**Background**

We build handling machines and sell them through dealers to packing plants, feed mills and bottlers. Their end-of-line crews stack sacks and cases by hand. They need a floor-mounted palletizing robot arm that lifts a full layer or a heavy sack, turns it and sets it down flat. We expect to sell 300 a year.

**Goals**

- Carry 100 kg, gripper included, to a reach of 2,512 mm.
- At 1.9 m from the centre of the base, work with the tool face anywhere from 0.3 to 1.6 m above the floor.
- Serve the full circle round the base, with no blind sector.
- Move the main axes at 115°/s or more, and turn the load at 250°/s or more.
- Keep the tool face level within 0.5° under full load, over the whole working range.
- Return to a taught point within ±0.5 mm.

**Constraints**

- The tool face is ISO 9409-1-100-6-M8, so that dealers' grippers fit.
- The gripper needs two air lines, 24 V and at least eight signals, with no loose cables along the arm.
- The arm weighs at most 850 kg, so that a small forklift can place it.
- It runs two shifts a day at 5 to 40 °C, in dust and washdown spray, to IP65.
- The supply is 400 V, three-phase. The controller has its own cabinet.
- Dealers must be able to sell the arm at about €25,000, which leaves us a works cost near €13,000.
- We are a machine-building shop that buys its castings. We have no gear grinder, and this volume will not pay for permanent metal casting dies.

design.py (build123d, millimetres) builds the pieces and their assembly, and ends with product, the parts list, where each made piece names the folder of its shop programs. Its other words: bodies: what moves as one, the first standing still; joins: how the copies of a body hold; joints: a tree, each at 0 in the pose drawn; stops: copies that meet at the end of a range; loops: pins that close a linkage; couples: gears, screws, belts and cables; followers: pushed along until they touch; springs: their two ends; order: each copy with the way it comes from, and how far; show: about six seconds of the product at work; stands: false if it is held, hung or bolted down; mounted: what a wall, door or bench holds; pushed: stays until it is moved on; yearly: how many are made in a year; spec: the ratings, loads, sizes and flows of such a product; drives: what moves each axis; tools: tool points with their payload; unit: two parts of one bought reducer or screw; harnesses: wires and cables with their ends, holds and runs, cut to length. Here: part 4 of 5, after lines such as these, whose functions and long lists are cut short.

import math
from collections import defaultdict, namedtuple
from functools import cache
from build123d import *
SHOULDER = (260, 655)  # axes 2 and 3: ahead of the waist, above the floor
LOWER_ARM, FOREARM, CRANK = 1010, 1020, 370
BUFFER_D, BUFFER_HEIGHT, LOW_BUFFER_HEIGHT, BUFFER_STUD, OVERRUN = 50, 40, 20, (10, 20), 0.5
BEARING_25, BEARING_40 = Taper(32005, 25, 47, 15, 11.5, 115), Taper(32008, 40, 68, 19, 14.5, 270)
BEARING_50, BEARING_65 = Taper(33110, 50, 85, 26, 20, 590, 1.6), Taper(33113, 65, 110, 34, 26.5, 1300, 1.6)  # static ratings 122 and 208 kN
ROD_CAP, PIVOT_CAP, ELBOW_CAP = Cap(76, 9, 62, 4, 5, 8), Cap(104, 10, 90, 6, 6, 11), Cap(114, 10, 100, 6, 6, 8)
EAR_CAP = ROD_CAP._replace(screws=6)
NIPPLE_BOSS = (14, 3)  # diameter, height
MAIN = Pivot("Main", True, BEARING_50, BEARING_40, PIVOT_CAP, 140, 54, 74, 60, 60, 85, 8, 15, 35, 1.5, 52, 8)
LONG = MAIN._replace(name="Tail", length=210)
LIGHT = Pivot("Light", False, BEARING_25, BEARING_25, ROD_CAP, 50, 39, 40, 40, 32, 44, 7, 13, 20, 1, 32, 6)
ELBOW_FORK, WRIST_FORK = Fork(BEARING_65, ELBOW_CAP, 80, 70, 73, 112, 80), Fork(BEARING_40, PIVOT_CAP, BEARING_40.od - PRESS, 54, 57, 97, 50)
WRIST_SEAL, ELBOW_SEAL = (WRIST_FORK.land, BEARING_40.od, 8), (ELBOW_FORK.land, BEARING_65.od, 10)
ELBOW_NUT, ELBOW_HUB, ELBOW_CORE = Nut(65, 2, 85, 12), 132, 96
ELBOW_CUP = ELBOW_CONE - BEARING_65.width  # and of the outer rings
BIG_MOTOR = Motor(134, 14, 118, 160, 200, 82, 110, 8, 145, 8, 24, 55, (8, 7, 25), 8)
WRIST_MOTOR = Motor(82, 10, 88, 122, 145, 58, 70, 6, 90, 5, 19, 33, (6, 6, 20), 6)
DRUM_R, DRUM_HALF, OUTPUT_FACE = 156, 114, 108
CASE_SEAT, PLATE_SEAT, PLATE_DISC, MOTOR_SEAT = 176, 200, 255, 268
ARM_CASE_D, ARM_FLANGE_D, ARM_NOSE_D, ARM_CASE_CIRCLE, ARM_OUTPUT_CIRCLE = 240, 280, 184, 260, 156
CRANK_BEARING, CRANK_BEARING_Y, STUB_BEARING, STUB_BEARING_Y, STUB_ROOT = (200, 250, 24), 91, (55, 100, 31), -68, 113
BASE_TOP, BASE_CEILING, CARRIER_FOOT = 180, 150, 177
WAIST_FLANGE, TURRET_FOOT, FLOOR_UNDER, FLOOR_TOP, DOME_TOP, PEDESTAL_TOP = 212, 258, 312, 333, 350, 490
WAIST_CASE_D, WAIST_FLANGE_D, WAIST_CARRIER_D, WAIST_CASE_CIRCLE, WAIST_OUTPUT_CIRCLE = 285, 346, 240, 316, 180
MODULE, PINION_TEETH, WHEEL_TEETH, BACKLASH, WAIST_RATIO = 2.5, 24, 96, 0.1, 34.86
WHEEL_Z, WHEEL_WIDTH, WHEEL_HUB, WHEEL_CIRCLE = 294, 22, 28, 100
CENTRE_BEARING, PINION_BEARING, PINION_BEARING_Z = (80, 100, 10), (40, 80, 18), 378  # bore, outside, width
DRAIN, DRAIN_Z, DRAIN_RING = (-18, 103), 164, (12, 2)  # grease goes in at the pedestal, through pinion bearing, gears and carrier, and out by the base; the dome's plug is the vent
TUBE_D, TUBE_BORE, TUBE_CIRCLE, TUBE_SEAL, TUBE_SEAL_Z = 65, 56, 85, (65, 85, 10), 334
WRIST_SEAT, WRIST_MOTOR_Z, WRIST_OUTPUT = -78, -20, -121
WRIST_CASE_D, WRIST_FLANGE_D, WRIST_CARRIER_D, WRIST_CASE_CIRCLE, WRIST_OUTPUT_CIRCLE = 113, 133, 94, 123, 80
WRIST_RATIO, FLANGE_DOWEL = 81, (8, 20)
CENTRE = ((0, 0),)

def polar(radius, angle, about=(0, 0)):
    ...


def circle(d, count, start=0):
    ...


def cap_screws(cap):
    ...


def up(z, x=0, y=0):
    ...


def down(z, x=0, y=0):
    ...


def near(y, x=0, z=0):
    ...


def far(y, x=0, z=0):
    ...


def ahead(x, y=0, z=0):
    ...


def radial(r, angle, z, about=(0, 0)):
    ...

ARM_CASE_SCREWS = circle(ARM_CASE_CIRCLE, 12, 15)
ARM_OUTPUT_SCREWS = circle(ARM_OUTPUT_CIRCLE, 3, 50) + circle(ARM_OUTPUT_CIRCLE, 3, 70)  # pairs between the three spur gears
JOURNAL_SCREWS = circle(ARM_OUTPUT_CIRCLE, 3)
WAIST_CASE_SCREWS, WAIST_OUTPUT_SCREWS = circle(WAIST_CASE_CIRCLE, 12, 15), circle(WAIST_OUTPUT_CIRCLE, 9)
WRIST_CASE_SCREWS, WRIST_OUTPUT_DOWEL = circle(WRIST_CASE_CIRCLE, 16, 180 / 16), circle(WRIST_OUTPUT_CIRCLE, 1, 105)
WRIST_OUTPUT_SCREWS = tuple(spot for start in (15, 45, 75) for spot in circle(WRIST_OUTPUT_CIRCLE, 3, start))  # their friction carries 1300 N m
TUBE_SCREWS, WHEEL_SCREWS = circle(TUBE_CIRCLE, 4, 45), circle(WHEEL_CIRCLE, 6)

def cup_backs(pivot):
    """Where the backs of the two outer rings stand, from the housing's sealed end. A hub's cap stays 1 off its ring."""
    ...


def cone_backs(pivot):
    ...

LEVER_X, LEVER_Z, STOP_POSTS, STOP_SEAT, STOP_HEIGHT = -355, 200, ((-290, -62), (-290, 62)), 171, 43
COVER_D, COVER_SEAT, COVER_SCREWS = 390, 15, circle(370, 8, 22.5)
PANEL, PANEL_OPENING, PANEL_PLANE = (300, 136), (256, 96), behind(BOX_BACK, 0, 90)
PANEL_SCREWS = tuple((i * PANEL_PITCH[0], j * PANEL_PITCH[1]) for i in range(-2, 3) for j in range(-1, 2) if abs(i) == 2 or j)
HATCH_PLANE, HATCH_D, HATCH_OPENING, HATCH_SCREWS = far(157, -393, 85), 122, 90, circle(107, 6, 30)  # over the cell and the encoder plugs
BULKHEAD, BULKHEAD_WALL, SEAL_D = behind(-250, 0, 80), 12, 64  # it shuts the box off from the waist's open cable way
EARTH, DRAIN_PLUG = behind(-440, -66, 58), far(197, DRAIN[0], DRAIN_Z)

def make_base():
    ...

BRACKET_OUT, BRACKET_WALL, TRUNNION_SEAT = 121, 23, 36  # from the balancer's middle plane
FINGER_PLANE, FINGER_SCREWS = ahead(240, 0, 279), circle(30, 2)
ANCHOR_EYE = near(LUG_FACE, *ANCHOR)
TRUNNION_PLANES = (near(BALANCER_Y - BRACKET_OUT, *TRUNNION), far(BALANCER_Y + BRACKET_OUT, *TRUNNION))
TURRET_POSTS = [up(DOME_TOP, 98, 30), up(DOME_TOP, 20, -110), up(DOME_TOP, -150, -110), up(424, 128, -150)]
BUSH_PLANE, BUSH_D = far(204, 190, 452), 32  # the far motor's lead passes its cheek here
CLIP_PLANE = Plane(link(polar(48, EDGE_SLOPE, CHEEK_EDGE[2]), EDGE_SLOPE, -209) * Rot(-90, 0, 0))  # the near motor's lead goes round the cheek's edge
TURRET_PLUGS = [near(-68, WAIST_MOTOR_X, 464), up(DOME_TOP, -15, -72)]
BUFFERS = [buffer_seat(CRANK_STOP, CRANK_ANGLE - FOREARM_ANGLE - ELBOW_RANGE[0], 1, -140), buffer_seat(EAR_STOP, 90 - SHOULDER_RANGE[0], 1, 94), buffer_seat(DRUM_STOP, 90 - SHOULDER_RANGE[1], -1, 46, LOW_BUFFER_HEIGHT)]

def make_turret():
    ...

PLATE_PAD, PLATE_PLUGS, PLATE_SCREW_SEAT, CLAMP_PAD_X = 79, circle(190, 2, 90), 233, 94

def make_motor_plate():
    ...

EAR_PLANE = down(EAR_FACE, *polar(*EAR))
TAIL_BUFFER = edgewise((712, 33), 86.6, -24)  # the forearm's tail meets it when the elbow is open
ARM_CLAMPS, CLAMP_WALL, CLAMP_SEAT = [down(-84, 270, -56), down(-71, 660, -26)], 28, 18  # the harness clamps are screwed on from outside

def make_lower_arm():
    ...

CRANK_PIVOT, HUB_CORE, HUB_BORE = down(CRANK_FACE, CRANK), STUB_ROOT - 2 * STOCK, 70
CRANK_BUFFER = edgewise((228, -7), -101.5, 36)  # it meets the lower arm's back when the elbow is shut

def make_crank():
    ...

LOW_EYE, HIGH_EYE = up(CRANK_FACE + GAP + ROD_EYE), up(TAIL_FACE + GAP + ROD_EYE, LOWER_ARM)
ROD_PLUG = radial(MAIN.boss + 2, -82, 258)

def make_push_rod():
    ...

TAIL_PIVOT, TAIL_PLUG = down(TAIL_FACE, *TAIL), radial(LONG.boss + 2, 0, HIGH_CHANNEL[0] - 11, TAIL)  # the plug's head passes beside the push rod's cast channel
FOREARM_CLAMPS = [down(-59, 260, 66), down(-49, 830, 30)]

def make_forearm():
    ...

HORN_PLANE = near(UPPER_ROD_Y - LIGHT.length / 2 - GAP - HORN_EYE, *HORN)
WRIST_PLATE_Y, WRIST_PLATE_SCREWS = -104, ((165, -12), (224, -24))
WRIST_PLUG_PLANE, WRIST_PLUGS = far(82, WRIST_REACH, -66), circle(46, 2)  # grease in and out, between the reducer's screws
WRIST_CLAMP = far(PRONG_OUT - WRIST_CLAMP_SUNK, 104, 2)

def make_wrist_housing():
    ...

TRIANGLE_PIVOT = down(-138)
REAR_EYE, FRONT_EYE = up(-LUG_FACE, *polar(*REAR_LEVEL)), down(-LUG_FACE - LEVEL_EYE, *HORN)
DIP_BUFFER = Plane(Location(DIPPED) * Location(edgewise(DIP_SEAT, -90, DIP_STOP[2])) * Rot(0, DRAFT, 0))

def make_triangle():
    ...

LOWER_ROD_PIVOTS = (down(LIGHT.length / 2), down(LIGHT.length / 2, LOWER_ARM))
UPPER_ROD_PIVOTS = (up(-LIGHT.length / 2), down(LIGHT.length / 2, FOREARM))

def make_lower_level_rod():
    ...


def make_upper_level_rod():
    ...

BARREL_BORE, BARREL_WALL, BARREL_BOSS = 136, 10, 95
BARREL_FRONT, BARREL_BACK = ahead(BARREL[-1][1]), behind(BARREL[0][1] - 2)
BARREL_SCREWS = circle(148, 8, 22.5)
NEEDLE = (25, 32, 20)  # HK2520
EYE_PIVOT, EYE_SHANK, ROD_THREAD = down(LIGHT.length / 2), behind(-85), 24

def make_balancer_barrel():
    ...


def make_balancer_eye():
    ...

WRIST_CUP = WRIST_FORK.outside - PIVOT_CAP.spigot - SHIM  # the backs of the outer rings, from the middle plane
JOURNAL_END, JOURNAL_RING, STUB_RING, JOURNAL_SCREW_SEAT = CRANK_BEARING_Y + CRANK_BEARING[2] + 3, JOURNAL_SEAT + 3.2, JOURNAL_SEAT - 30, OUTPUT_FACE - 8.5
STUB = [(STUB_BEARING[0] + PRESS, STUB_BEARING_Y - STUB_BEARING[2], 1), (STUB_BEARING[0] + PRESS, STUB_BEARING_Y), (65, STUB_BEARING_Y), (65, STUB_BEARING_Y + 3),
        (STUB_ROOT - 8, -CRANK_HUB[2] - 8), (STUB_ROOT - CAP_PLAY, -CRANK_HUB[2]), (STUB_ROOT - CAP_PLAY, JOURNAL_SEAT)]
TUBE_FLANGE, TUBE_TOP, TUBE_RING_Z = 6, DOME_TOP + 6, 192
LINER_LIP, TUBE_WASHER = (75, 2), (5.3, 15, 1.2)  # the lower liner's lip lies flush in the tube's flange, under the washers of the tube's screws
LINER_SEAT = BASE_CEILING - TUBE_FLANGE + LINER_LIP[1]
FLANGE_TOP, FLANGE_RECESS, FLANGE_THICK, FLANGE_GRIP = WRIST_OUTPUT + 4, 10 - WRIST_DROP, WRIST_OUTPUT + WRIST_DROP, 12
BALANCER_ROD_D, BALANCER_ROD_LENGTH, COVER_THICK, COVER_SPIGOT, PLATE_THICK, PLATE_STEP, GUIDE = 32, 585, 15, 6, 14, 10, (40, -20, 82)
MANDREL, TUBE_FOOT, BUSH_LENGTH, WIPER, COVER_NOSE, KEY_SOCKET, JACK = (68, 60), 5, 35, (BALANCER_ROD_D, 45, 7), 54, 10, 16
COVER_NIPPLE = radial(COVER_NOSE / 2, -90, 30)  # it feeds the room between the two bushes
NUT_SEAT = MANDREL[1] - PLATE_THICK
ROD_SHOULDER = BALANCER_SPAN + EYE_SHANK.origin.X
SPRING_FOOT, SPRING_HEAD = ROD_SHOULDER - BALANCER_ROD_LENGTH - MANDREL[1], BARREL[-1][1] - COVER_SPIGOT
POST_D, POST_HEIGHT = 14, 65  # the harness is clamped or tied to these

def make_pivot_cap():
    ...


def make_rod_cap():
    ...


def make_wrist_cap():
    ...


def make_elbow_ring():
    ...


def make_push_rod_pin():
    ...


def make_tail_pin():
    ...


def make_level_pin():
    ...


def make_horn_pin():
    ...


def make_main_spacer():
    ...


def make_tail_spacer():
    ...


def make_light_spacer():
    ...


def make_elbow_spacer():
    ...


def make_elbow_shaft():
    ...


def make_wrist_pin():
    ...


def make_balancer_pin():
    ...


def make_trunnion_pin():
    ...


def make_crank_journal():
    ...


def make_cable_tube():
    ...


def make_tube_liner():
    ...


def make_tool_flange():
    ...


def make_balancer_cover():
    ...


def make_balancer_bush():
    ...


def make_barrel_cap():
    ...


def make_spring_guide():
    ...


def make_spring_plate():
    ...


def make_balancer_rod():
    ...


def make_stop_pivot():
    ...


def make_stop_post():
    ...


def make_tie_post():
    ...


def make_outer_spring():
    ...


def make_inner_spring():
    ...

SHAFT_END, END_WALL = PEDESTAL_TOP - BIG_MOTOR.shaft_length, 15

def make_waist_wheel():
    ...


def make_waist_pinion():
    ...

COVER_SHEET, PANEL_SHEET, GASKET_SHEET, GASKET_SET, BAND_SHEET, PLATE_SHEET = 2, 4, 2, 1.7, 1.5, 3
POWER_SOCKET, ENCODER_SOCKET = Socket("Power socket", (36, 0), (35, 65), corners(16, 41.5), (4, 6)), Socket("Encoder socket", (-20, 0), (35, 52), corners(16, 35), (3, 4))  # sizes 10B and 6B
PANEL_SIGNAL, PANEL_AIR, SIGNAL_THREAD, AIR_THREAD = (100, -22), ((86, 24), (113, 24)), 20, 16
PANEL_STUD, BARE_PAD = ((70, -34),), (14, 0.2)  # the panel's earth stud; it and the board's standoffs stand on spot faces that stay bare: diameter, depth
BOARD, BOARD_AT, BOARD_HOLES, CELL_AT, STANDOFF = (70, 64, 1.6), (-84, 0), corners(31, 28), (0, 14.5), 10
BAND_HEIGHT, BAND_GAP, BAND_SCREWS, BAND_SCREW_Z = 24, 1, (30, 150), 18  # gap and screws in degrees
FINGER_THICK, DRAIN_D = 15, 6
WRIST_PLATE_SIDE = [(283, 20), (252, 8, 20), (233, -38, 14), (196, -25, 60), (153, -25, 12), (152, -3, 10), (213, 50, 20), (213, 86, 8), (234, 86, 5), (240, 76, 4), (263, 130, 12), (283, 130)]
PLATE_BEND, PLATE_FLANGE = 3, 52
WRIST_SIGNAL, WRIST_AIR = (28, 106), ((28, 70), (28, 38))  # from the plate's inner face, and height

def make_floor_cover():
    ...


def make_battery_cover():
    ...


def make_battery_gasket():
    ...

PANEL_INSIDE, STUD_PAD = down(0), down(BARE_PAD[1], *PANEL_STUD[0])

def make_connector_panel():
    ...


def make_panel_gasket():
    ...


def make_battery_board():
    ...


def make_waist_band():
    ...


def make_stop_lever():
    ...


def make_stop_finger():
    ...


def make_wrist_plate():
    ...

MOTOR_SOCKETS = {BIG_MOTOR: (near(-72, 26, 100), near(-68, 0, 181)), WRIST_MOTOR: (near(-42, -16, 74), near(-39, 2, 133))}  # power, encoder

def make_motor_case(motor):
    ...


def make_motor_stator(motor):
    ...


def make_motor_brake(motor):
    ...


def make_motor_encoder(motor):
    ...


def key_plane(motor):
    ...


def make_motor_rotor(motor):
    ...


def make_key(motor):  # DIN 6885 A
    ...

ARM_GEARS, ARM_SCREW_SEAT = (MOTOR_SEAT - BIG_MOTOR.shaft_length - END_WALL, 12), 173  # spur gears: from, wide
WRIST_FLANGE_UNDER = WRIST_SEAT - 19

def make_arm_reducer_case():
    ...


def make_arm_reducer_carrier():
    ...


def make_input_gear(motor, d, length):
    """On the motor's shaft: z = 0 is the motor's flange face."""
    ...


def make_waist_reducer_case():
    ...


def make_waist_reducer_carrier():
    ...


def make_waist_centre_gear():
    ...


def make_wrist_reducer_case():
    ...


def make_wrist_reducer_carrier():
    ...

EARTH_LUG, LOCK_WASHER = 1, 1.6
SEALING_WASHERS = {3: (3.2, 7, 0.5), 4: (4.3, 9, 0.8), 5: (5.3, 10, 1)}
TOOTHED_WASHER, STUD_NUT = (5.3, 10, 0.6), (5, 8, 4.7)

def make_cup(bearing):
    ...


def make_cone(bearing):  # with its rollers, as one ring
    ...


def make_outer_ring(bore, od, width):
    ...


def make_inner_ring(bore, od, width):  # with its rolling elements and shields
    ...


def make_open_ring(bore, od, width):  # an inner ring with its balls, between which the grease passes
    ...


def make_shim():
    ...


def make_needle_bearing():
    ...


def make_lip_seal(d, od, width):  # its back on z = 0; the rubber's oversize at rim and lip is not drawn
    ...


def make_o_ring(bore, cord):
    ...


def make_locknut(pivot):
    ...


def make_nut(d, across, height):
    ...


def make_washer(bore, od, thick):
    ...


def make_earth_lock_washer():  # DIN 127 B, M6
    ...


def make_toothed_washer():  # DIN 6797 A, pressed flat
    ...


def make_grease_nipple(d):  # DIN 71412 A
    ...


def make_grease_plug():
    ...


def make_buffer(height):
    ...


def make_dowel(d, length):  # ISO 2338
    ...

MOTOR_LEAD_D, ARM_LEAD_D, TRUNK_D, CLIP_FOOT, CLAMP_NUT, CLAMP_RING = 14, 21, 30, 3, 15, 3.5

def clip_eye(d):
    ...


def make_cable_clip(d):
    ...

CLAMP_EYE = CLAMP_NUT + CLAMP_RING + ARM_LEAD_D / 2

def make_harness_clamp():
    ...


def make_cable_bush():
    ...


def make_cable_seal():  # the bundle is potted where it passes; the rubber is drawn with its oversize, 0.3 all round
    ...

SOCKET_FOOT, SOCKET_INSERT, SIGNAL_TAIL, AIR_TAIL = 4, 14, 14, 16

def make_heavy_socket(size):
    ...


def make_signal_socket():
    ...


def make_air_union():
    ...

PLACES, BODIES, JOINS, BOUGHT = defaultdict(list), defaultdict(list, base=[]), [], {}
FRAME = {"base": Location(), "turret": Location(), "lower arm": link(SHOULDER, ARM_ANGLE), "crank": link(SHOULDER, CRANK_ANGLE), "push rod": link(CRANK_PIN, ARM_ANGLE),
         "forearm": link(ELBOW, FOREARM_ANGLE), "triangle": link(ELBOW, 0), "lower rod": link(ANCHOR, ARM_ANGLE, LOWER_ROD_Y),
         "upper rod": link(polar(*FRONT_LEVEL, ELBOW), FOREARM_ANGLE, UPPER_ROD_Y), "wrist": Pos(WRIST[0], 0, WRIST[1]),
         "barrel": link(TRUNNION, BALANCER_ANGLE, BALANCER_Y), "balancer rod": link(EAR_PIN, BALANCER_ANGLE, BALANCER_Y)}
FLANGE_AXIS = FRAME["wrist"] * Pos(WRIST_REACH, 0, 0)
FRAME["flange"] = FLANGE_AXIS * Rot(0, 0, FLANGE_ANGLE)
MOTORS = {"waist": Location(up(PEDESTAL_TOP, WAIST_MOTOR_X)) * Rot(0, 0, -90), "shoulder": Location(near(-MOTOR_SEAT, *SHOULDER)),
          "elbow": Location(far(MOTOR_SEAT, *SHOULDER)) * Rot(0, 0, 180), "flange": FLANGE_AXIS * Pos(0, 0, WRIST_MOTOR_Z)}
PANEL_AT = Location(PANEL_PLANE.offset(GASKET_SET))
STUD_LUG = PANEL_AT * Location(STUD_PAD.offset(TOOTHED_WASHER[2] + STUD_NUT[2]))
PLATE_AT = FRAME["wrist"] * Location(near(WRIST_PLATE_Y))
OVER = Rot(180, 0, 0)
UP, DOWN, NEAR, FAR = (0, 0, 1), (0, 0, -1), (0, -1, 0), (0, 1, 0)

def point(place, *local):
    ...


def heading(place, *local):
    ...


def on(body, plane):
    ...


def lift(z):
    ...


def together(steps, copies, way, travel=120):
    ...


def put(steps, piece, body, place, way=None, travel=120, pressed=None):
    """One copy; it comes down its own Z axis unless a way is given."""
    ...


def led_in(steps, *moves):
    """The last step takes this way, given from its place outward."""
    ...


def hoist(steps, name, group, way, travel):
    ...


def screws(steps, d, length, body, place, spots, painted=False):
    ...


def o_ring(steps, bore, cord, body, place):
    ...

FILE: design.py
def lip_seal(steps, size, body, place, housing, way=None):
    piece = "Lip seal {}x{}x{}".format(*size)
    BOUGHT[piece] = {"bought": "rotary shaft seal {} x {} x {}, type A, nbr".format(*size), "material": "rubber NBR", "finish": "black rubber", "grams": round(size[1] * 0.4)}
    put(steps, piece, body, place, way, 200, housing)


def taper(steps, bearing, place, way, housing, shaft):
    """housing, shaft: (body, copy); no copy where the ring slides on."""
    rings = together(steps, [(f"Cup {bearing.code}", housing[0], place), (f"Cone {bearing.code}", shaft[0], place)], way, 200)
    JOINS.extend([name, seat[1], "press"] for name, seat in zip(rings, (housing, shaft)) if seat[1])


def flanged(steps, piece, cap, body, place, travel=60, nipple=True):
    """A cap or a flanged pin, with its screws and its nipple."""
    name = put(steps, piece, body, place, travel=travel)
    screws(steps, cap.screw, 16, body, place * lift(cap.thick - cap.screw - 0.5), cap_screws(cap), painted=True)
    if nipple:
        put(steps, "Grease nipple", body, place * lift(cap.thick + NIPPLE_BOSS[1]), travel=12)
    return name


def seal_pivot(steps, pivot, housing, plane, shaft=None):
    """Before the pin comes: the seal, and in a hub the bearing behind it. shaft: the pin's body."""
    place = on(housing[0], plane)
    if pivot.hub:
        taper(steps, pivot.first, place * lift(cup_backs(pivot)[0]) * OVER, heading(place, *DOWN), housing, (shaft, None))
    lip_seal(steps, (pivot.land, pivot.seal, pivot.seal_width), housing[0], place * lift(pivot.seal_width) * OVER, housing[1], heading(place, *DOWN))


def close_pivot(steps, pivot, housing, plane, shaft):
    """What goes in from the cap's side."""
    place, bearing, (inner, outer) = on(housing[0], plane), pivot.bearing, cup_backs(pivot)
    first = len(steps)
    if not pivot.hub:
        taper(steps, bearing, place * lift(inner) * OVER, heading(place), housing, shaft)
    put(steps, f"{pivot.name} spacer", (shaft if pivot.hub else housing)[0], place * lift(inner))
    taper(steps, bearing, place * lift(outer), heading(place), housing, (shaft[0], None) if pivot.hub else shaft)
    for step in steps[first:]:
        step["travel"] = pivot.length + 5
    lock_pivot(steps, pivot, housing, place, shaft)


def lock_pivot(steps, pivot, housing, place, shaft):
    put(steps, f"Locknut M{pivot.nut}", shaft[0], place * lift(cone_backs(pivot)[1]), travel=20)
    flanged(steps, "Pivot cap" if pivot.hub else "Rod cap", pivot.cap, housing[0], place * lift(pivot.length), 20)


def close_prong(steps, place, housing, pin):
    """place: in the wrist's middle plane, looking out through the prong."""
    back = place * lift(WRIST_CUP)
    lip_seal(steps, WRIST_SEAL, housing[0], place * lift(WRIST_FORK.inside + 1 + WRIST_SEAL[2]) * OVER, housing[1], heading(place))
    taper(steps, WRIST_FORK.bearing, back * OVER, heading(place), housing, ("forearm", pin))
    put(steps, "Shim 68", housing[0], back, travel=200)
    flanged(steps, "Wrist cap", WRIST_FORK.cap, housing[0], place * lift(WRIST_FORK.outside))


def fit_motor(steps, axis, motor, body, gear, turn=0):
    """The motor takes its key, gear, end screw and O-ring on the bench, and goes in with them."""
    place, rotor, size, bench = MOTORS[axis], axis + " rotor", "Arm" if motor is BIG_MOTOR else "Wrist", []
    shaft = place * Rot(0, 0, turn)
    together(bench, [*((f"{size} motor {part}", body, place) for part in ("case", "stator", "brake", "encoder")), (f"{size} motor rotor", rotor, shaft)], UP)
    put(bench, f"Key {motor.key[0]}", rotor, shaft * Location(key_plane(motor)), travel=15)
    gear(bench, rotor, shaft)
    wall, length = (END_WALL, 30) if motor is BIG_MOTOR else (12, 25)
    screws(bench, motor.end_screw, length, rotor, shaft * lift(-motor.shaft_length - wall) * OVER, CENTRE)
    bench[-1]["travel"] = 160
    o_ring(bench, motor.spigot - 3, 2, body, place * lift(-motor.pilot / 2 - 0.3) * OVER)
    hoist(steps, axis + " motor", bench, heading(place), 220)
    screws(steps, motor.screw, 30 if motor is BIG_MOTOR else 20, body, place * lift(motor.flange), circle(motor.circle, 4, 45))
    steps[-1]["travel"] = motor.length


def input_gear(piece):
    return lambda bench, rotor, shaft: put(bench, piece, rotor, shaft, heading(shaft, *DOWN))


def waist_pinion(bench, rotor, shaft):
    place, group = shaft * lift(-PEDESTAL_TOP), []
    pinion = put(group, "Waist pinion", rotor, place)
    _, inner = together(group, [("Pinion bearing outer", "turret", place * lift(PINION_BEARING_Z)), ("Pinion bearing inner", rotor, place * lift(PINION_BEARING_Z))], UP)
    JOINS.append([inner, pinion, "press"])
    hoist(bench, "pinion", group, DOWN, 70)


def on_post(plane, turn):
    return Location(plane) * lift(POST_HEIGHT) * Rot(0, 0, turn)


CLIPS = {"turret": ("Trunk clip", "turret", on_post(TURRET_POSTS[0], 90)),
         "floor": ("Lead clip", "turret", on_post(TURRET_POSTS[1], -90)), "pedestal": ("Lead clip", "turret", on_post(TURRET_POSTS[2], -90)), "cheek": ("Lead clip", "turret", Location(CLIP_PLANE))}
CLAMPS = {"arm foot": ("lower arm", ARM_CLAMPS[0]), "arm head": ("lower arm", ARM_CLAMPS[1]), "forearm root": ("forearm", FOREARM_CLAMPS[0]),
          "forearm tip": ("forearm", FOREARM_CLAMPS[1]), "wrist": ("wrist", WRIST_CLAMP)}


def fit_clamp(steps, name, *path):
    body, plane = CLAMPS[name]
    put(steps, "Harness clamp", body, on(body, plane) * lift(-CLAMP_WALL) * OVER)
    led_in(steps, *(heading(FRAME[body], *move) for move in path))
    screws(steps, 8, 40, body, on(body, plane), CENTRE, painted=True)


def build_waist(steps):
    here, reducer, turret, tube = Location(), [], [], []
    together(reducer, [("Waist reducer case", "turret", here), ("Waist reducer carrier", "base", here), ("Waist centre gear", "waist gear", here)], UP)
    put(reducer, "Waist wheel", "waist gear", lift(WHEEL_Z))
    screws(reducer, 6, 25, "waist gear", lift(WHEEL_Z + WHEEL_WIDTH - 6.5), WHEEL_SCREWS)
    o_ring(reducer, WAIST_CASE_D - 5, 3, "turret", lift(TURRET_FOOT + 5))
    put(turret, "Turret", "turret", here)
    lip_seal(turret, TUBE_SEAL, "turret", lift(TUBE_SEAL_Z + TUBE_SEAL[2]) * OVER, "Turret-1")
    outer, _ = together(turret, [("Centre bearing outer", "turret", lift(WHEEL_Z + WHEEL_HUB)), ("Centre bearing inner", "waist gear", lift(WHEEL_Z + WHEEL_HUB))], DOWN)
    JOINS.append([outer, "Turret-1", "press"])
    hoist(turret, "waist reducer", reducer, DOWN, 120)
    screws(turret, 12, 65, "turret", Location(down(WAIST_FLANGE)), WAIST_CASE_SCREWS)
    put(turret, "Waist band", "turret", lift(WAIST_FLANGE - BAND_HEIGHT), DOWN)
    for angle in BAND_SCREWS:
        screws(turret, 4, 8, "turret", Location(radial(WAIST_FLANGE_D / 2, angle, WAIST_FLANGE - BAND_HEIGHT + BAND_SCREW_Z)), CENTRE, painted=True)
    put(steps, "Base", "base", here)
    o_ring(steps, *DRAIN_RING, "base", Pos(*DRAIN, CARRIER_FOOT - 0.375 * DRAIN_RING[1]))
    hoist(steps, "turret", turret, UP, 150)
    screws(steps, 16, 50, "base", Location(down(BASE_CEILING)), WAIST_OUTPUT_SCREWS)
    put(tube, "Cable tube", "base", here)
    o_ring(tube, TUBE_D - 5, 3, "base", lift(TUBE_RING_Z))
    put(tube, "Tube liner", "base", Location(down(LINER_SEAT)), pressed="Cable tube-1")
    hoist(steps, "cable tube", tube, DOWN, 380)
    flange = Location(down(BASE_CEILING - TUBE_FLANGE))
    together(steps, [("Tube washer", "base", flange * Pos(*spot)) for spot in TUBE_SCREWS], DOWN, 40)
    screws(steps, 5, 16, "base", flange * lift(TUBE_WASHER[2]), TUBE_SCREWS)
    put(steps, "Tube liner", "base", Location(up(TUBE_TOP)), pressed="Cable tube-1")
    put(steps, "Earth lock washer", "base", Location(EARTH) * lift(EARTH_LUG), travel=30)
    screws(steps, 6, 12, "base", Location(EARTH) * lift(EARTH_LUG + LOCK_WASHER), CENTRE)
    put(steps, "Cable seal", "base", Location(BULKHEAD), travel=270, pressed="Base-1")
    put(steps, "Grease plug", "base", Location(DRAIN_PLUG), travel=30)
    for plane in TURRET_POSTS:
        put(steps, "Tie post", "turret", Location(plane), travel=30)
    led_in(steps, (0, 0, 60), (0, 150, 0), (0, 0, 400))
    for piece, planes in (("Buffer", BUFFERS[:2]), ("Low buffer", BUFFERS[2:]), ("Grease plug", TURRET_PLUGS)):
        for plane in planes:
            put(steps, piece, "turret", Location(plane), travel=30)
    put(steps, "Cable bush", "turret", Location(BUSH_PLANE), travel=30, pressed="Turret-1")
    for piece, body, place in CLIPS.values():
        put(steps, piece, body, place, travel=30)
        screws(steps, 5, 12, body, place * lift(CLIP_FOOT), CENTRE)
    for spot in STOP_POSTS:
        put(steps, "Stop post", "base", Pos(*spot, STOP_SEAT), travel=45, pressed="Base-1")
    post = Location(up(LEVER_Z, LEVER_X))
    put(steps, "Stop lever", "stop lever", post, travel=40)
    put(steps, "Stop pivot", "base", post, travel=40)
    screws(steps, 10, 40, "base", post * lift(20.5), CENTRE, painted=True)
    put(steps, "Stop finger", "turret", Location(FINGER_PLANE))
    screws(steps, 8, 25, "turret", Location(FINGER_PLANE) * lift(FINGER_THICK - 8.5), FINGER_SCREWS, painted=True)


def build_waist_motor(steps):
    fit_motor(steps, "waist", BIG_MOTOR, "turret", waist_pinion, 180 / PINION_TEETH)
    led_in(steps, (0, 0, 240), (-500, 0, 0))


def build_shoulder(steps):
    arm, hub, across = [], [], on("crank", down(0))
    put(arm, "Lower arm", "lower arm", FRAME["lower arm"])
    fit_clamp(arm, "arm foot", (-460, 0, 0))
    fit_clamp(arm, "arm head", (440, 0, 20))
    put(arm, "Low buffer", "lower arm", on("lower arm", TAIL_BUFFER), travel=30)
    flanged(arm, "Balancer pin", EAR_CAP, "lower arm", on("lower arm", EAR_PLANE), nipple=False)
    put(arm, "Crank", "crank", FRAME["crank"], heading(FRAME["crank"], *polar(1, 98), 0), 320)
    put(arm, "Low buffer", "crank", on("crank", CRANK_BUFFER), travel=30)
    put(hub, "Crank journal", "crank", across)
    for name, y, side in (("Crank", CRANK_BEARING_Y, FAR), ("Stub", STUB[0][1], NEAR)):
        _, inner = together(hub, [(f"{name} bearing outer", "lower arm", across * lift(y)), (f"{name} bearing inner", "crank", across * lift(y))], side, 220)
        JOINS.append([inner, "Crank journal-1", "press"])
    for d, y in ((ARM_NOSE_D, JOURNAL_RING), (STUB_ROOT, STUB_RING)):
        o_ring(hub, d - 3, 2, "crank", across * lift(y) * OVER)
    hoist(arm, "crank journal", hub, FAR, 230)
    screws(arm, 8, 30, "crank", across * lift(JOURNAL_SCREW_SEAT), JOURNAL_SCREWS)
    hoist(steps, "lower arm", arm, heading(FRAME["lower arm"], 1, 0, 0), 450)
    for axis, body, cheek, output, length in (("shoulder", "lower arm", near(0, *SHOULDER), FRAME["lower arm"], 90), ("elbow", "crank", far(0, *SHOULDER), across, 120)):
        place, reducer = Location(cheek), []
        together(reducer, [("Arm reducer case", "turret", place), ("Arm reducer carrier", body, output)], UP)
        o_ring(reducer, ARM_CASE_D - 5, 3, "turret", place * lift(CASE_SEAT - 7) * OVER)
        o_ring(reducer, ARM_CASE_D - 5, 3, "turret", place * lift(PLATE_SEAT + 4))
        o_ring(reducer, ARM_NOSE_D - 3, 2, body, place * lift(OUTPUT_FACE + 2.8) * OVER)
        hoist(steps, axis + " reducer", reducer, heading(place), 170)
        screws(steps, 16, length, body, output * lift(ARM_SCREW_SEAT), ARM_OUTPUT_SCREWS)
        put(steps, "Motor plate", "turret", place)
        screws(steps, 10, 80, "turret", place * lift(PLATE_SCREW_SEAT), ARM_CASE_SCREWS, painted=True)
        together(steps, [("Grease plug", "turret", place * Pos(*spot, PLATE_DISC - 2)) for spot in PLATE_PLUGS], heading(place), 30)
        fit_motor(steps, axis, BIG_MOTOR, "turret", input_gear("Arm input gear"))

def build_balancer(steps):
    group, unit, cover, axis, front, back = [], [], [], on("barrel", ahead(0)), on("barrel", BARREL_FRONT), on("barrel", BARREL_BACK)
    eye = ("balancer rod", put(group, "Balancer eye", "balancer rod", FRAME["balancer rod"]))
    seal_pivot(group, LIGHT, eye, EYE_PIVOT)
    hoist(steps, "balancer eye", group, FAR, 160)
    close_pivot(steps, LIGHT, eye, EYE_PIVOT, ("lower arm", "Balancer pin-1"))
    put(unit, "Balancer rod", "balancer rod", axis * lift(ROD_SHOULDER))
    put(unit, "Spring plate", "balancer rod", axis * lift(SPRING_FOOT), heading(axis, *DOWN))
    put(unit, "Rod nut", "balancer rod", axis * lift(SPRING_FOOT + NUT_SEAT) * OVER)
    put(unit, "Inner spring", "barrel", axis * lift(SPRING_FOOT + PLATE_STEP), travel=700)
    put(unit, "Outer spring", "barrel", axis * lift(SPRING_FOOT), travel=700)
    put(unit, "Spring guide", "barrel", axis * lift(SPRING_HEAD) * OVER, heading(axis), 450)
    put(unit, "Balancer barrel", "barrel", FRAME["barrel"], heading(axis, *DOWN), 650)
    put(cover, "Balancer cover", "barrel", front)
    for z, way in ((GUIDE[1], DOWN), (GUIDE[2] - WIPER[2] - BUSH_LENGTH, UP)):
        put(cover, "Balancer bush", "barrel", front * lift(z), heading(front, *way), pressed="Balancer cover-1")
    put(cover, "Rod wiper", "barrel", front * lift(GUIDE[2]) * OVER, heading(front), pressed="Balancer cover-1")
    hoist(unit, "balancer cover", cover, heading(axis), 250)
    screws(unit, 6, 25, "barrel", front * lift(COVER_THICK - 6.5), BARREL_SCREWS, painted=True)
    put(unit, "Grease nipple", "barrel", front * Location(COVER_NIPPLE), travel=12)
    hoist(steps, "balancer", unit, heading(axis, *DOWN), 560)
    flanged(steps, "Barrel cap", PIVOT_CAP, "barrel", back, nipple=False)
    for plane in TRUNNION_PLANES:
        seat = Location(plane) * lift(BARREL_BOSS - BRACKET_OUT - NEEDLE[2] - 0.3)
        put(steps, "Needle bearing", "barrel", seat, travel=60, pressed="Balancer barrel-1")
        flanged(steps, "Trunnion pin", ROD_CAP, "turret", Location(plane))
    screws(steps, JACK, 20, "barrel", back * lift(PIVOT_CAP.thick), CENTRE, painted=True)


def build_forearm(steps):
    forearm, group, sides = ("forearm", "Forearm-1"), [], (on("lower arm", up(0, LOWER_ARM)), on("lower arm", down(0, LOWER_ARM)))
    put(group, "Forearm", "forearm", FRAME["forearm"])
    fit_clamp(group, "forearm root", (-172, -10, 8), (0, -200, 0))
    fit_clamp(group, "forearm tip", (120, -10, 0), (0, 100, 0))
    seal_pivot(group, LONG, forearm, TAIL_PIVOT, "push rod")
    put(group, "Grease plug", "forearm", on("forearm", TAIL_PLUG), travel=30)
    for side in sides:
        taper(group, ELBOW_FORK.bearing, side * lift(ELBOW_CUP), heading(side), forearm, ("lower arm", None))
        lip_seal(group, ELBOW_SEAL, "forearm", side * lift(ELBOW_FORK.boss - ELBOW_SEAL[2]), forearm[1], heading(side))
        if side is sides[0]:
            put(group, "Elbow spacer", "lower arm", sides[1] * lift(-ELBOW_CUP))
    hoist(steps, "forearm", group, heading(FRAME["lower arm"], 1, 0, 0), 250)
    near_face, far_face = (side * lift(ELBOW_FORK.outside) for side in sides)
    shaft = flanged(steps, "Elbow shaft", ELBOW_CAP, "lower arm", near_face, 400, nipple=False)
    put(steps, "Elbow nipple", "lower arm", near_face * lift(ELBOW_CAP.thick + NIPPLE_BOSS[1]), travel=12)
    flanged(steps, "Elbow ring", ELBOW_CAP, "lower arm", far_face, 230, nipple=False)
    put(steps, f"Locknut M{ELBOW_NUT.nut}", "lower arm", far_face * lift(ELBOW_CAP.thick), travel=170)
    seal_pivot(steps, MAIN, ("crank", "Crank-1"), CRANK_PIVOT, "push rod")
    put(steps, "Push rod", "push rod", FRAME["push rod"], travel=200)
    put(steps, "Grease plug", "push rod", on("push rod", ROD_PLUG), travel=30)
    for piece, pivot, eye, housing, plane in (("Push rod pin", MAIN, LOW_EYE, ("crank", "Crank-1"), CRANK_PIVOT), ("Tail pin", LONG, HIGH_EYE, forearm, TAIL_PIVOT)):
        pin = flanged(steps, piece, PIVOT_CAP, "push rod", on("push rod", eye), pivot.length + 70)
        close_pivot(steps, pivot, housing, plane, ("push rod", pin))
    group = []
    triangle = ("triangle", put(group, "Triangle", "triangle", FRAME["triangle"]))
    seal_pivot(group, MAIN, triangle, TRIANGLE_PIVOT, "lower arm")
    put(group, "Low buffer", "triangle", on("triangle", DIP_BUFFER), travel=30)
    hoist(steps, "triangle", group, FAR, 180)
    close_pivot(steps, MAIN, triangle, TRIANGLE_PIVOT, ("lower arm", shaft))


def bulkheads(steps, body, face, signal, air, sheet):
    for piece, nut, spots in (("Signal socket", "Socket nut", [signal]), ("Air union", "Union nut", air)):
        for spot in spots:
            put(steps, piece, body, face * Pos(*spot), travel=30)
            put(steps, nut, body, face * Pos(*spot, -sheet) * OVER, travel=20)


PLATE_FACE = FRAME["wrist"] * Location(ahead(WRIST_PLATE_SIDE[0][0] + PLATE_BEND + PLATE_SHEET, WRIST_PLATE_Y))


def build_wrist(steps):
    wrist, reducer = [], []
    housing = ("wrist", put(wrist, "Wrist housing", "wrist", FRAME["wrist"]))
    together(reducer, [("Wrist reducer case", "wrist", FLANGE_AXIS), ("Wrist reducer carrier", "flange", FRAME["flange"])], UP)
    # The dowel is pressed in while the reducer is loose, with an anvil under the carrier's back.
    put(reducer, "Flange dowel", "flange", FRAME["flange"] * lift(WRIST_OUTPUT) * OVER * Pos(*WRIST_OUTPUT_DOWEL[0], -FLANGE_DOWEL[1] / 2), pressed="Wrist reducer carrier-1")
    o_ring(reducer, WRIST_CASE_D - 3, 2, "wrist", FLANGE_AXIS * lift(WRIST_SEAT + 5))
    hoist(wrist, "wrist reducer", reducer, DOWN, 90)
    screws(wrist, 5, 30, "wrist", FLANGE_AXIS * lift(WRIST_FLANGE_UNDER) * OVER, WRIST_CASE_SCREWS, painted=True)
    put(wrist, "Tool flange", "flange", FRAME["flange"], DOWN)
    screws(wrist, 8, 25, "flange", FRAME["flange"] * lift(WRIST_OUTPUT - FLANGE_GRIP) * OVER, WRIST_OUTPUT_SCREWS)
    fit_motor(wrist, "flange", WRIST_MOTOR, "wrist", input_gear("Wrist input gear"))
    plugs = on("wrist", WRIST_PLUG_PLANE)
    together(wrist, [("Grease plug", "wrist", plugs * Pos(*spot)) for spot in WRIST_PLUGS], FAR, 80)
    fit_clamp(wrist, "wrist", (0, 0, 150))
    hoist(steps, "wrist", wrist, (1, 0, 0), 200)
    for plane in (near(0), far(0)):
        pin = put(steps, "Wrist pin", "forearm", on("wrist", plane), pressed="Forearm-1")
        close_prong(steps, on("wrist", plane), housing, pin)


def fit_lower_rod(steps):
    """No anvil gets between this rod and the triangle, so its outer rings are pressed in on the bench; they shut in the first inner ring."""
    group, ends, (inner, outer), travel = [], [], cup_backs(LIGHT), LIGHT.length + 5
    housing = ("lower rod", put(group, "Lower level rod", "lower rod", FRAME["lower rod"]))
    cup, cone = f"Cup {LIGHT.bearing.code}", f"Cone {LIGHT.bearing.code}"
    for plane, carrier, eye in zip(LOWER_ROD_PIVOTS, ("turret", "triangle"), (ANCHOR_EYE, REAR_EYE)):
        place = on("lower rod", plane)
        seal_pivot(group, LIGHT, housing, plane)
        ends.append((place, carrier, eye, put(group, cone, carrier, place * lift(inner) * OVER, heading(place), travel)))
        put(group, cup, "lower rod", place * lift(inner) * OVER, heading(place), travel, housing[1])
        put(group, "Light spacer", "lower rod", place * lift(inner), travel=travel)
        put(group, cup, "lower rod", place * lift(outer), travel=travel, pressed=housing[1])
    hoist(steps, "lower rod", group, FAR, 150)
    for place, carrier, eye, first_cone in ends:
        pin = flanged(steps, "Level pin", ROD_CAP, carrier, on(carrier, eye), 100)
        JOINS.append([first_cone, pin, "press"])
        put(steps, cone, carrier, place * lift(outer), travel=travel, pressed=pin)
        lock_pivot(steps, LIGHT, housing, place, (carrier, pin))


def build_levelling(steps):
    fit_lower_rod(steps)
    group = []
    housing = ("upper rod", put(group, "Upper level rod", "upper rod", FRAME["upper rod"]))
    for plane in UPPER_ROD_PIVOTS:
        seal_pivot(group, LIGHT, housing, plane)
    hoist(steps, "upper rod", group, UP, 150)
    for plane, (pin, carrier, eye, travel) in zip(UPPER_ROD_PIVOTS, (("Level pin", "triangle", FRONT_EYE, 100), ("Horn pin", "wrist", HORN_PLANE, 150))):
        close_pivot(steps, LIGHT, housing, plane, (carrier, flanged(steps, pin, ROD_CAP, carrier, on(carrier, eye), travel)))


def close_wrist(steps):
    bracket = []
    put(bracket, "Wrist plate", "wrist", PLATE_AT)
    bulkheads(bracket, "wrist", PLATE_FACE, WRIST_SIGNAL, WRIST_AIR, PLATE_SHEET)
    hoist(steps, "wrist plate", bracket, NEAR, 90)
    screws(steps, 6, 10, "wrist", PLATE_AT * lift(PLATE_SHEET), WRIST_PLATE_SCREWS, painted=True)


def sealed_screws(steps, d, length, place, spots):
    piece = f"Sealing washer M{d}"
    BOUGHT[piece] = {"bought": f"NYLON M{d}"}
    together(steps, [(piece, "base", place * Pos(*spot)) for spot in spots], heading(place), 40)
    screws(steps, d, length, "base", place * lift(SEALING_WASHERS[d][2]), spots)


def close_base(steps):
    panel, face = [], PANEL_AT * lift(PANEL_SHEET)
    put(panel, "Connector panel", "base", PANEL_AT)
    for socket, turn in ((POWER_SOCKET, 0), (ENCODER_SOCKET, 180)):
        put(panel, socket.name, "base", face * Pos(*socket.at) * Rot(0, 0, turn), travel=30)
        sealed_screws(panel, 4, 10, face * Pos(*socket.at, SOCKET_FOOT), socket.screws)
    bulkheads(panel, "base", face, PANEL_SIGNAL, PANEL_AIR, PANEL_SHEET)
    sealed_screws(panel, 5, 20, face, PANEL_STUD)
    for seat in (PANEL_AT * Location(STUD_PAD), STUD_LUG * lift(EARTH_LUG)):
        put(panel, "Toothed washer", "base", seat, travel=20)
        put(panel, "Earth nut", "base", seat * lift(TOOTHED_WASHER[2]), travel=20)
    inside = PANEL_AT * Pos(*BOARD_AT, BARE_PAD[1]) * OVER
    together(panel, [("Standoff", "base", inside * Pos(*spot)) for spot in BOARD_HOLES], heading(inside), 20)
    sealed_screws(panel, 3, 8, face * Pos(*BOARD_AT), BOARD_HOLES)
    put(panel, "Battery board", "base", inside * lift(STANDOFF), travel=30)
    screws(panel, 3, 6, "base", inside * lift(STANDOFF + BOARD[2]), BOARD_HOLES)
    put(steps, "Panel gasket", "base", Location(PANEL_PLANE))
    hoist(steps, "panel", panel, heading(PANEL_AT), 80)
    screws(steps, 5, 16, "base", face, PANEL_SCREWS)
    put(steps, "Battery gasket", "base", Location(HATCH_PLANE))
    put(steps, "Battery cover", "base", Location(HATCH_PLANE.offset(GASKET_SET)))
    screws(steps, 4, 8, "base", Location(HATCH_PLANE.offset(GASKET_SET + COVER_SHEET)), HATCH_SCREWS)
    put(steps, "Floor cover", "base", Location(down(COVER_SEAT)))
    screws(steps, 5, 12, "base", Location(down(COVER_SEAT - COVER_SHEET)), COVER_SCREWS)


ORDER = []
for stage in (build_waist, build_shoulder, build_forearm, build_waist_motor, build_balancer, build_wrist, build_levelling, close_wrist, close_base):
    stage(ORDER)


# ---------------------------------------------------------------- wiring
# The controller stands in a cabinet of its own. It fuses every rail, and its drivers trip on overload; its stop circuit opens the contactor ahead of the four servo drivers and drops the brakes.
#   400 V, three phases: drivers 1 to 3, 8 A (24 A peak), and driver 4, 2.5 A (7.5 A peak); power socket pins 1 to 12; U, V, W to each motor
#   24 V brake outputs, 1 A each: power socket pins 13 to 20, two wires to each motor's power plug
#   earth: power socket pins 21 to 24 to the motors, whose frames earth turret and wrist; of the socket's two earth terminals one is wired to the base, the other to the panel's stud
#   5 V, 0.5 A, and four RS-485 pairs from the drivers: encoder socket, battery board J5, then J1 to J4, and a screened pair and a supply cable to each encoder
#   3.6 V, 0.4 mA from the lithium cell on the battery board: the encoders' turn counters, in the supply cables
#   screens: those of the phase leads are clamped all round in the shells at both ends; those of the encoder pairs go from the plugs' shells
#     by pin 7 to the board's screen net, which its four metal standoffs bond to bare pads on the panel, and by the link's screen to the controller
#   gripper: 24 V, 2 A, ten signals and two air lines, from the base panel to the wrist plate
# The waist twists the harness by up to 166 degrees, at worst all in the 345 that lie along its axis: 480 degrees a metre. So no cable is over 4 across, which bears 500.
# Each is sheathed, so doubly insulated where it lies open and in the arms, which have no earth wire. At a motor's plug a glued shrink sleeve seals them as one.
ENCODER_PINS = ["+5V", "0V", "SD{}+", "SD{}-", "VBAT", "0V", "Screen"]
LINK_PINS = [*ENCODER_PINS[:2], *(net.format(axis) for axis in range(1, 5) for net in ENCODER_PINS[2:4]), "Screen"]
GRIPPER_PINS = ["Gripper 24V", "Gripper 0V", *(f"IN{k}" for k in range(1, 7)), *(f"OUT{k}" for k in range(1, 5))]
COLOURS = ["red", "black", "blue", "violet", "brown", "white", "green", "yellow", "grey", "pink", "orange", "turquoise"]
AHEAD, BACK = (1, 0, 0), (-1, 0, 0)


def socket_back(sheet, drawn, kind, place, **more):
    return {"on": sheet, "drawn": drawn, "by": kind, "at": point(place), "out": heading(place, *DOWN), "fitted_in_place": True, **more}


def hose_end(union, place):
    return {"on": union, "by": "fitting", "at": point(place, 0, 0, -AIR_TAIL), "out": heading(place, *DOWN)}


def cable(kind, d, start, end, cores):
    return {"kind": kind, "d": d, "from": start, "to": end, "cores": cores}


def pin_to_pin(nets, pins, amps=0):
    """Pins 1 and 2 are the supply; a screen ends in its drain wire."""
    return [[nets[pin - 1], str(pin), str(pin), "grey" if nets[pin - 1] == "Screen" else COLOURS[pin - 1], amps if pin < 3 else 0.05] for pin in pins]


def tie(post, plane, beside):
    return {"tie": post, "at": point(Location(plane), *beside, POST_HEIGHT - 13), "along": UP}


PANEL_FACE = PANEL_AT * lift(PANEL_SHEET)
ENDS = {"power": socket_back("Connector panel-1", "Power socket-1", "heavy-duty 26", PANEL_FACE * Pos(*POWER_SOCKET.at, -SOCKET_INSERT), amps=16, keyed="size 10B, with coding pins"),
        "earth": {"on": "Screw M6x12-1", "by": "ring M6", "at": point(Location(EARTH)), "out": UP, "row": BACK},
        "panel earth": {"on": "Screw M5x20-5", "by": "ring M5", "at": point(STUD_LUG), "out": UP, "row": AHEAD},
        "signal in": socket_back("Connector panel-1", "Signal socket-2", "M23 12", PANEL_FACE * Pos(*PANEL_SIGNAL, -SIGNAL_TAIL)),
        "signal out": socket_back("Wrist plate-1", "Signal socket-1", "M23 12", PLATE_FACE * Pos(*WRIST_SIGNAL, -SIGNAL_TAIL))}
WIRES = [["PE", f"power.{pin}", f"{end}.1", "2.5 mm2 green-yellow"] for pin, end in enumerate(("earth", "panel earth"), 25)]
CABLES = [cable("2x0.34 PTFE robot cable", 3.8, "signal in", "signal out", pin_to_pin(GRIPPER_PINS, (1, 2), 2)),
          *(cable("5x0.14 PTFE robot cable", 3.9, "signal in", "signal out", pin_to_pin(GRIPPER_PINS, range(pin, pin + 5))) for pin in (3, 8))]
for k in (1, 2):
    ENDS[f"air in {k}"] = hose_end(f"Air union-{k + 2}", PANEL_FACE * Pos(*PANEL_AIR[k - 1]))
    ENDS[f"air out {k}"] = hose_end(f"Air union-{k}", PLATE_FACE * Pos(*WRIST_AIR[k - 1]))
    CABLES.append({"kind": "black PU hose 8x5", "d": 8, "from": f"air in {k}", "to": f"air out {k}"})
for k, (axis, case, leaves) in enumerate((("waist", "Arm motor case-3", DOWN), ("shoulder", "Arm motor case-1", BACK), ("elbow", "Arm motor case-2", BACK), ("flange", "Wrist motor case-1", BACK)), 1):
    motor, plugs, section, d, amps = (WRIST_MOTOR, ("M12 power 6", "M12 8"), 0.5, 3.3, 2.5) if axis == "flange" else (BIG_MOTOR, ("M17 7", "M12 8"), 1.25, 4, 8)
    for name, plug, plane in zip(("motor", "encoder"), plugs, MOTOR_SOCKETS[motor]):
        mouth = MOTORS[axis] * Location(plane)
        ENDS[f"{name} {k}"] = {"on": case, "by": plug, "at": point(mouth), "out": heading(mouth), "exit": leaves}
    ENDS[f"board {k}"] = {"board": "Battery board-1", "ref": f"J{k}", "keyed": "axis number on plug and board", "after": "@panel"}
    CABLES += [cable(f"1x{section} screened PTFE robot cable 600 V", d, "power", f"motor {k}", [[f"{phase}{k}", str(3 * k - 3 + pin), str(pin), "black", amps]]) for pin, phase in enumerate("UVW", 1)]
    WIRES.append(["PE", f"power.{20 + k}", f"motor {k}.4", f"{section} mm2 PTFE flex green-yellow"])
    CABLES.append(cable("2x0.34 PTFE robot cable 600 V", 3.8, "power", f"motor {k}", [[f"Brake{k}+", str(11 + 2 * k), "5", "brown", 1], [f"Brake{k}-", str(12 + 2 * k), "6", "blue", 1]]))
    nets = [net.format(k) for net in ENCODER_PINS]
    CABLES += [cable("2x0.14 screened twisted-pair PTFE robot cable", 3.7, f"board {k}", f"encoder {k}", pin_to_pin(nets, (3, 4, 7))),
               cable("4x0.2 PTFE robot cable", 3.8, f"board {k}", f"encoder {k}", pin_to_pin(nets, (1, 2, 5, 6), 0.12))]

HOLDS = {"box": {"by": "Cable seal-1", "at": point(Location(BULKHEAD), 0, 0, -9), "along": AHEAD}, "waist fork": {"at": [-250, -24, 505], "along": UP},
         "near fork": {"at": [160, -345, 560], "along": [0.8, -0.6, 0]}, "far fork": {"at": [170, 320, 505], "along": [0, 0.8, 0.6]},
         "bush": {"by": "Cable bush-1", "at": point(Location(BUSH_PLANE), 0, 0, -8), "along": FAR},
         "near post": tie("Tie post-4", TURRET_POSTS[3], ((POST_D + MOTOR_LEAD_D) / 2, 0))}
for name, (piece, _, place) in CLIPS.items():
    HOLDS[name] = {"by": f"{piece}-{PLACES[piece].index(place) + 1}", "at": point(place, *clip_eye(TRUNK_D if piece == "Trunk clip" else MOTOR_LEAD_D)), "along": heading(place, 0, 1, 0)}
for k, (name, place) in enumerate(zip(CLAMPS, PLACES["Harness clamp"]), 1):
    HOLDS[name] = {"by": f"Harness clamp-{k}", "at": point(place, 0, 0, CLAMP_EYE), "along": heading(place, *AHEAD)}


def at(body, *spot):
    return point(FRAME[body], *spot)


def sleeved(*via, cover="braid"):
    return {"via": list(via), "cover": cover}


RUNS = [sleeved("power", 278, "box"), ["signal in", 295, "box"], ["air in 1", 290, "box"], ["air in 2", 302, [-370, -112, 124], "box"], *[[f"board {k}", 255, "box"] for k in range(1, 5)],
        ["earth", 130, [-425, -60, 120], "power"], ["panel earth", 110, [-462, -68, 100], [-435, -55, 105], "power"],
        # Through the waist the cables lie loose and greased in a wide braid, in a half turn round the axis and then along it, so that each twists by itself.
        sleeved("box", 830, [-120, -60, 70], [10, -95, 60], [55, -25, 65], [0, 0, 170], [0, 0, 345], [26, 4, 410], "turret"),
        sleeved("turret", 285, [170, -35, 425], [115, -92, 423], "floor", 172, "pedestal", 185, [-230, -75, 438], "waist fork"),
        sleeved("turret", 290, [185, -45, 405], [150, -130, 415], "near post", 180, [100, -150, 560], "cheek", 175, "near fork"),
        sleeved("turret", 260, [155, 45, 410], [160, 120, 400], "bush", 140, "far fork"),
        *(sleeved(f"{fork} fork", length, f"{plug} {k}", cover="shrink")
          for k, (fork, *lengths) in enumerate((("waist", 75, 170), ("near", 125, 150), ("far", 100, 190)), 1) for plug, length in zip(("motor", "encoder"), lengths)),
        sleeved("turret", 675, [200, 6, 455], [325, 0, 640], "arm foot", 395, "arm head", 662, at("lower arm", 880, -45, 0), at("forearm", 90, -12, 0), at("forearm", 150, 62, 0), "forearm root", 575,
                "forearm tip", 301, at("forearm", FOREARM, 5, 0), "wrist"),
        sleeved("wrist", 151, at("wrist", 155, -56, 45), "motor 4", cover="shrink"), sleeved("wrist", 205, at("wrist", 155, -40, 75), "encoder 4", cover="shrink"),
        sleeved("wrist", 245, at("wrist", 160, -52, 65), at("wrist", 225, -76, 96), "signal out", cover="shrink"),
        ["wrist", 240, at("wrist", 160, -60, 50), at("wrist", 210, -80, 74), "air out 1"], ["wrist", 215, at("wrist", 185, -66, 30), "air out 2"]]
HARNESSES = [
    {"name": "Arm", "after": "Horn pin-1", "ends": ENDS, "holds": HOLDS, "runs": RUNS, "wires": WIRES, "cables": CABLES},
    {"name": "Encoder link", "after": "Battery board-1",
     "ends": {"socket": socket_back("Connector panel-1", "Encoder socket-1", "heavy-duty 12", PANEL_FACE * Pos(*ENCODER_SOCKET.at, -SOCKET_INSERT), amps=10, keyed="size 6B"), "board": {"board": "Battery board-1", "ref": "J5"}},
     "runs": [["socket", 170, "board"]],
     "cables": [cable("10x0.2 screened twisted-pair cable", 6.5, "socket", "board", pin_to_pin(LINK_PINS, range(1, 12), 0.5))]}]


def copies(piece, shape):
    return [place * shape for place in PLACES[piece]]


if __name__ == "__main__":
    assembly = Compound(children=[
        *copies("Waist reducer case", make_waist_reducer_case()),  # Waist reducer case
        *copies("Waist reducer carrier", make_waist_reducer_carrier()),  # Waist reducer carrier
        *copies("Waist centre gear", make_waist_centre_gear()),  # Waist centre gear
        *copies("Waist wheel", make_waist_wheel()),  # Waist wheel
        *copies("Turret", make_turret()),  # Turret
        *copies("Centre bearing outer", make_outer_ring(*CENTRE_BEARING)),  # Centre bearing outer
        *copies("Centre bearing inner", make_inner_ring(*CENTRE_BEARING)),  # Centre bearing inner
        *copies("Waist band", make_waist_band()),  # Waist band
        *copies("Base", make_base()),  # Base
        *copies("Cable tube", make_cable_tube()),  # Cable tube
        *copies("Tube liner", make_tube_liner()),  # Tube liner
        *copies("Tube washer", make_washer(*TUBE_WASHER)),  # Tube washer
        *copies("Earth lock washer", make_earth_lock_washer()),  # Earth lock washer
        *copies("Tie post", make_tie_post()),  # Tie post
        *copies("Buffer", make_buffer(BUFFER_HEIGHT)),  # Buffer
        *copies("Low buffer", make_buffer(LOW_BUFFER_HEIGHT)),  # Low buffer
        *copies("Grease plug", make_grease_plug()),  # Grease plug
        *copies("Cable bush", make_cable_bush()),  # Cable bush
        *copies("Cable seal", make_cable_seal()),  # Cable seal
        *copies("Trunk clip", make_cable_clip(TRUNK_D)),  # Trunk clip
        *copies("Lead clip", make_cable_clip(MOTOR_LEAD_D)),  # Lead clip
        *copies("Stop lever", make_stop_lever()),  # Stop lever
        *copies("Stop pivot", make_stop_pivot()),  # Stop pivot
        *copies("Stop post", make_stop_post()),  # Stop post
        *copies("Stop finger", make_stop_finger()),  # Stop finger
        *copies("Lower arm", make_lower_arm()),  # Lower arm
        *copies("Harness clamp", make_harness_clamp()),  # Harness clamp
        *copies("Crank", make_crank()),  # Crank
        *copies("Crank journal", make_crank_journal()),  # Crank journal
        *copies("Crank bearing outer", make_outer_ring(*CRANK_BEARING)),  # Crank bearing outer
        *copies("Crank bearing inner", make_inner_ring(*CRANK_BEARING)),  # Crank bearing inner
        *copies("Stub bearing outer", make_outer_ring(*STUB_BEARING)),  # Stub bearing outer
        *copies("Stub bearing inner", make_inner_ring(*STUB_BEARING)),  # Stub bearing inner
        *copies("Arm reducer case", make_arm_reducer_case()),  # Arm reducer case
        *copies("Arm reducer carrier", make_arm_reducer_carrier()),  # Arm reducer carrier
        *copies("Motor plate", make_motor_plate()),  # Motor plate
        *copies("Arm motor case", make_motor_case(BIG_MOTOR)),  # Arm motor case
        *copies("Arm motor stator", make_motor_stator(BIG_MOTOR)),  # Arm motor stator
        *copies("Arm motor brake", make_motor_brake(BIG_MOTOR)),  # Arm motor brake
        *copies("Arm motor encoder", make_motor_encoder(BIG_MOTOR)),  # Arm motor encoder
        *copies("Arm motor rotor", make_motor_rotor(BIG_MOTOR)),  # Arm motor rotor
        *copies("Key 8", make_key(BIG_MOTOR)),  # Key 8
        *copies("Arm input gear", make_input_gear(BIG_MOTOR, 24, END_WALL)),  # Arm input gear
        *copies("Forearm", make_forearm()),  # Forearm
        *copies("Elbow shaft", make_elbow_shaft()),  # Elbow shaft
        *copies("Elbow spacer", make_elbow_spacer()),  # Elbow spacer
        *copies("Cup 33113", make_cup(BEARING_65)),  # Cup 33113
        *copies("Cone 33113", make_cone(BEARING_65)),  # Cone 33113
        *copies("Cup 33110", make_cup(BEARING_50)),  # Cup 33110
        *copies("Cone 33110", make_cone(BEARING_50)),  # Cone 33110
        *copies("Locknut M65", make_locknut(ELBOW_NUT)),  # Locknut M65
        *copies("Elbow nipple", make_grease_nipple(10)),  # Elbow nipple
        *copies("Grease nipple", make_grease_nipple(6)),  # Grease nipple
        *copies("Elbow ring", make_elbow_ring()),  # Elbow ring
        *copies("Push rod", make_push_rod()),  # Push rod
        *copies("Push rod pin", make_push_rod_pin()),  # Push rod pin
        *copies("Tail pin", make_tail_pin()),  # Tail pin
        *copies("Cup 32008", make_cup(BEARING_40)),  # Cup 32008
        *copies("Cone 32008", make_cone(BEARING_40)),  # Cone 32008
        *copies("Main spacer", make_main_spacer()),  # Main spacer
        *copies("Tail spacer", make_tail_spacer()),  # Tail spacer
        *copies("Locknut M35", make_locknut(MAIN)),  # Locknut M35
        *copies("Pivot cap", make_pivot_cap()),  # Pivot cap
        *copies("Triangle", make_triangle()),  # Triangle
        *copies("Waist pinion", make_waist_pinion()),  # Waist pinion
        *copies("Pinion bearing outer", make_outer_ring(*PINION_BEARING)),  # Pinion bearing outer
        *copies("Pinion bearing inner", make_open_ring(*PINION_BEARING)),  # Pinion bearing inner
        *copies("Balancer rod", make_balancer_rod()),  # Balancer rod
        *copies("Spring plate", make_spring_plate()),  # Spring plate
        *copies("Rod nut", make_nut(ROD_THREAD, 36, 22)),  # Rod nut
        *copies("Inner spring", make_inner_spring()),  # Inner spring
        *copies("Outer spring", make_outer_spring()),  # Outer spring
        *copies("Balancer barrel", make_balancer_barrel()),  # Balancer barrel
        *copies("Balancer cover", make_balancer_cover()),  # Balancer cover
        *copies("Balancer bush", make_balancer_bush()),  # Balancer bush
        *copies("Rod wiper", make_lip_seal(*WIPER)),  # Rod wiper
        *copies("Spring guide", make_spring_guide()),  # Spring guide
        *copies("Barrel cap", make_barrel_cap()),  # Barrel cap
        *copies("Balancer eye", make_balancer_eye()),  # Balancer eye
        *copies("Needle bearing", make_needle_bearing()),  # Needle bearing
        *copies("Trunnion pin", make_trunnion_pin()),  # Trunnion pin
        *copies("Balancer pin", make_balancer_pin()),  # Balancer pin
        *copies("Cup 32005", make_cup(BEARING_25)),  # Cup 32005
        *copies("Cone 32005", make_cone(BEARING_25)),  # Cone 32005
        *copies("Light spacer", make_light_spacer()),  # Light spacer
        *copies("Locknut M20", make_locknut(LIGHT)),  # Locknut M20
        *copies("Rod cap", make_rod_cap()),  # Rod cap
        *copies("Wrist housing", make_wrist_housing()),  # Wrist housing
        *copies("Wrist reducer case", make_wrist_reducer_case()),  # Wrist reducer case

        *copies("Wrist reducer carrier", make_wrist_reducer_carrier()),  # Wrist reducer carrier
        *copies("Tool flange", make_tool_flange()),  # Tool flange
        *copies("Flange dowel", make_dowel(*FLANGE_DOWEL)),  # Flange dowel
        *copies("Wrist motor case", make_motor_case(WRIST_MOTOR)),  # Wrist motor case
        *copies("Wrist motor stator", make_motor_stator(WRIST_MOTOR)),  # Wrist motor stator
        *copies("Wrist motor brake", make_motor_brake(WRIST_MOTOR)),  # Wrist motor brake
        *copies("Wrist motor encoder", make_motor_encoder(WRIST_MOTOR)),  # Wrist motor encoder
        *copies("Wrist motor rotor", make_motor_rotor(WRIST_MOTOR)),  # Wrist motor rotor
        *copies("Key 6", make_key(WRIST_MOTOR)),  # Key 6
        *copies("Wrist input gear", make_input_gear(WRIST_MOTOR, 14, 12)),  # Wrist input gear
        *copies("Wrist pin", make_wrist_pin()),  # Wrist pin
        *copies("Shim 68", make_shim()),  # Shim 68
        *copies("Wrist cap", make_wrist_cap()),  # Wrist cap
        *copies("Lower level rod", make_lower_level_rod()),  # Lower level rod
        *copies("Level pin", make_level_pin()),  # Level pin
        *copies("Upper level rod", make_upper_level_rod()),  # Upper level rod
        *copies("Horn pin", make_horn_pin()),  # Horn pin
        *copies("Wrist plate", make_wrist_plate()),  # Wrist plate
        *copies("Signal socket", make_signal_socket()),  # Signal socket
        *copies("Socket nut", make_nut(SIGNAL_THREAD, 24, 4)),  # Socket nut
        *copies("Air union", make_air_union()),  # Air union
        *copies("Union nut", make_nut(AIR_THREAD, 19, 5)),  # Union nut
        *copies("Connector panel", make_connector_panel()),  # Connector panel
        *copies("Power socket", make_heavy_socket(POWER_SOCKET)),  # Power socket
        *copies("Encoder socket", make_heavy_socket(ENCODER_SOCKET)),  # Encoder socket
        *copies("Sealing washer M4", make_washer(*SEALING_WASHERS[4])),  # Sealing washer M4
        *copies("Sealing washer M5", make_washer(*SEALING_WASHERS[5])),  # Sealing washer M5
        *copies("Toothed washer", make_toothed_washer()),  # Toothed washer
        *copies("Earth nut", make_nut(*STUD_NUT)),  # Earth nut
        *copies("Standoff", make_nut(3, 5.5, STANDOFF)),  # Standoff
        *copies("Sealing washer M3", make_washer(*SEALING_WASHERS[3])),  # Sealing washer M3
        *copies("Battery board", make_battery_board()),  # Battery board
        *copies("Panel gasket", make_panel_gasket()),  # Panel gasket
        *copies("Battery gasket", make_battery_gasket()),  # Battery gasket
        *copies("Battery cover", make_battery_cover()),  # Battery cover
        *copies("Floor cover", make_floor_cover()),  # Floor cover
        *copies("O-ring 280x3", make_o_ring(280, 3)),  # O-ring 280x3
        *copies("Lip seal 65x85x10", make_lip_seal(65, 85, 10)),  # Lip seal 65x85x10
        *copies("O-ring 60x3", make_o_ring(60, 3)),  # O-ring 60x3
        *copies("O-ring 12x2", make_o_ring(12, 2)),  # O-ring 12x2
        *copies("O-ring 181x2", make_o_ring(181, 2)),  # O-ring 181x2
        *copies("O-ring 235x3", make_o_ring(235, 3)),  # O-ring 235x3
        *copies("O-ring 107x2", make_o_ring(107, 2)),  # O-ring 107x2
        *copies("Lip seal 60x85x8", make_lip_seal(MAIN.land, MAIN.seal, MAIN.seal_width)),  # Lip seal 60x85x8
        *copies("Lip seal 80x110x10", make_lip_seal(*ELBOW_SEAL)),  # Lip seal 80x110x10
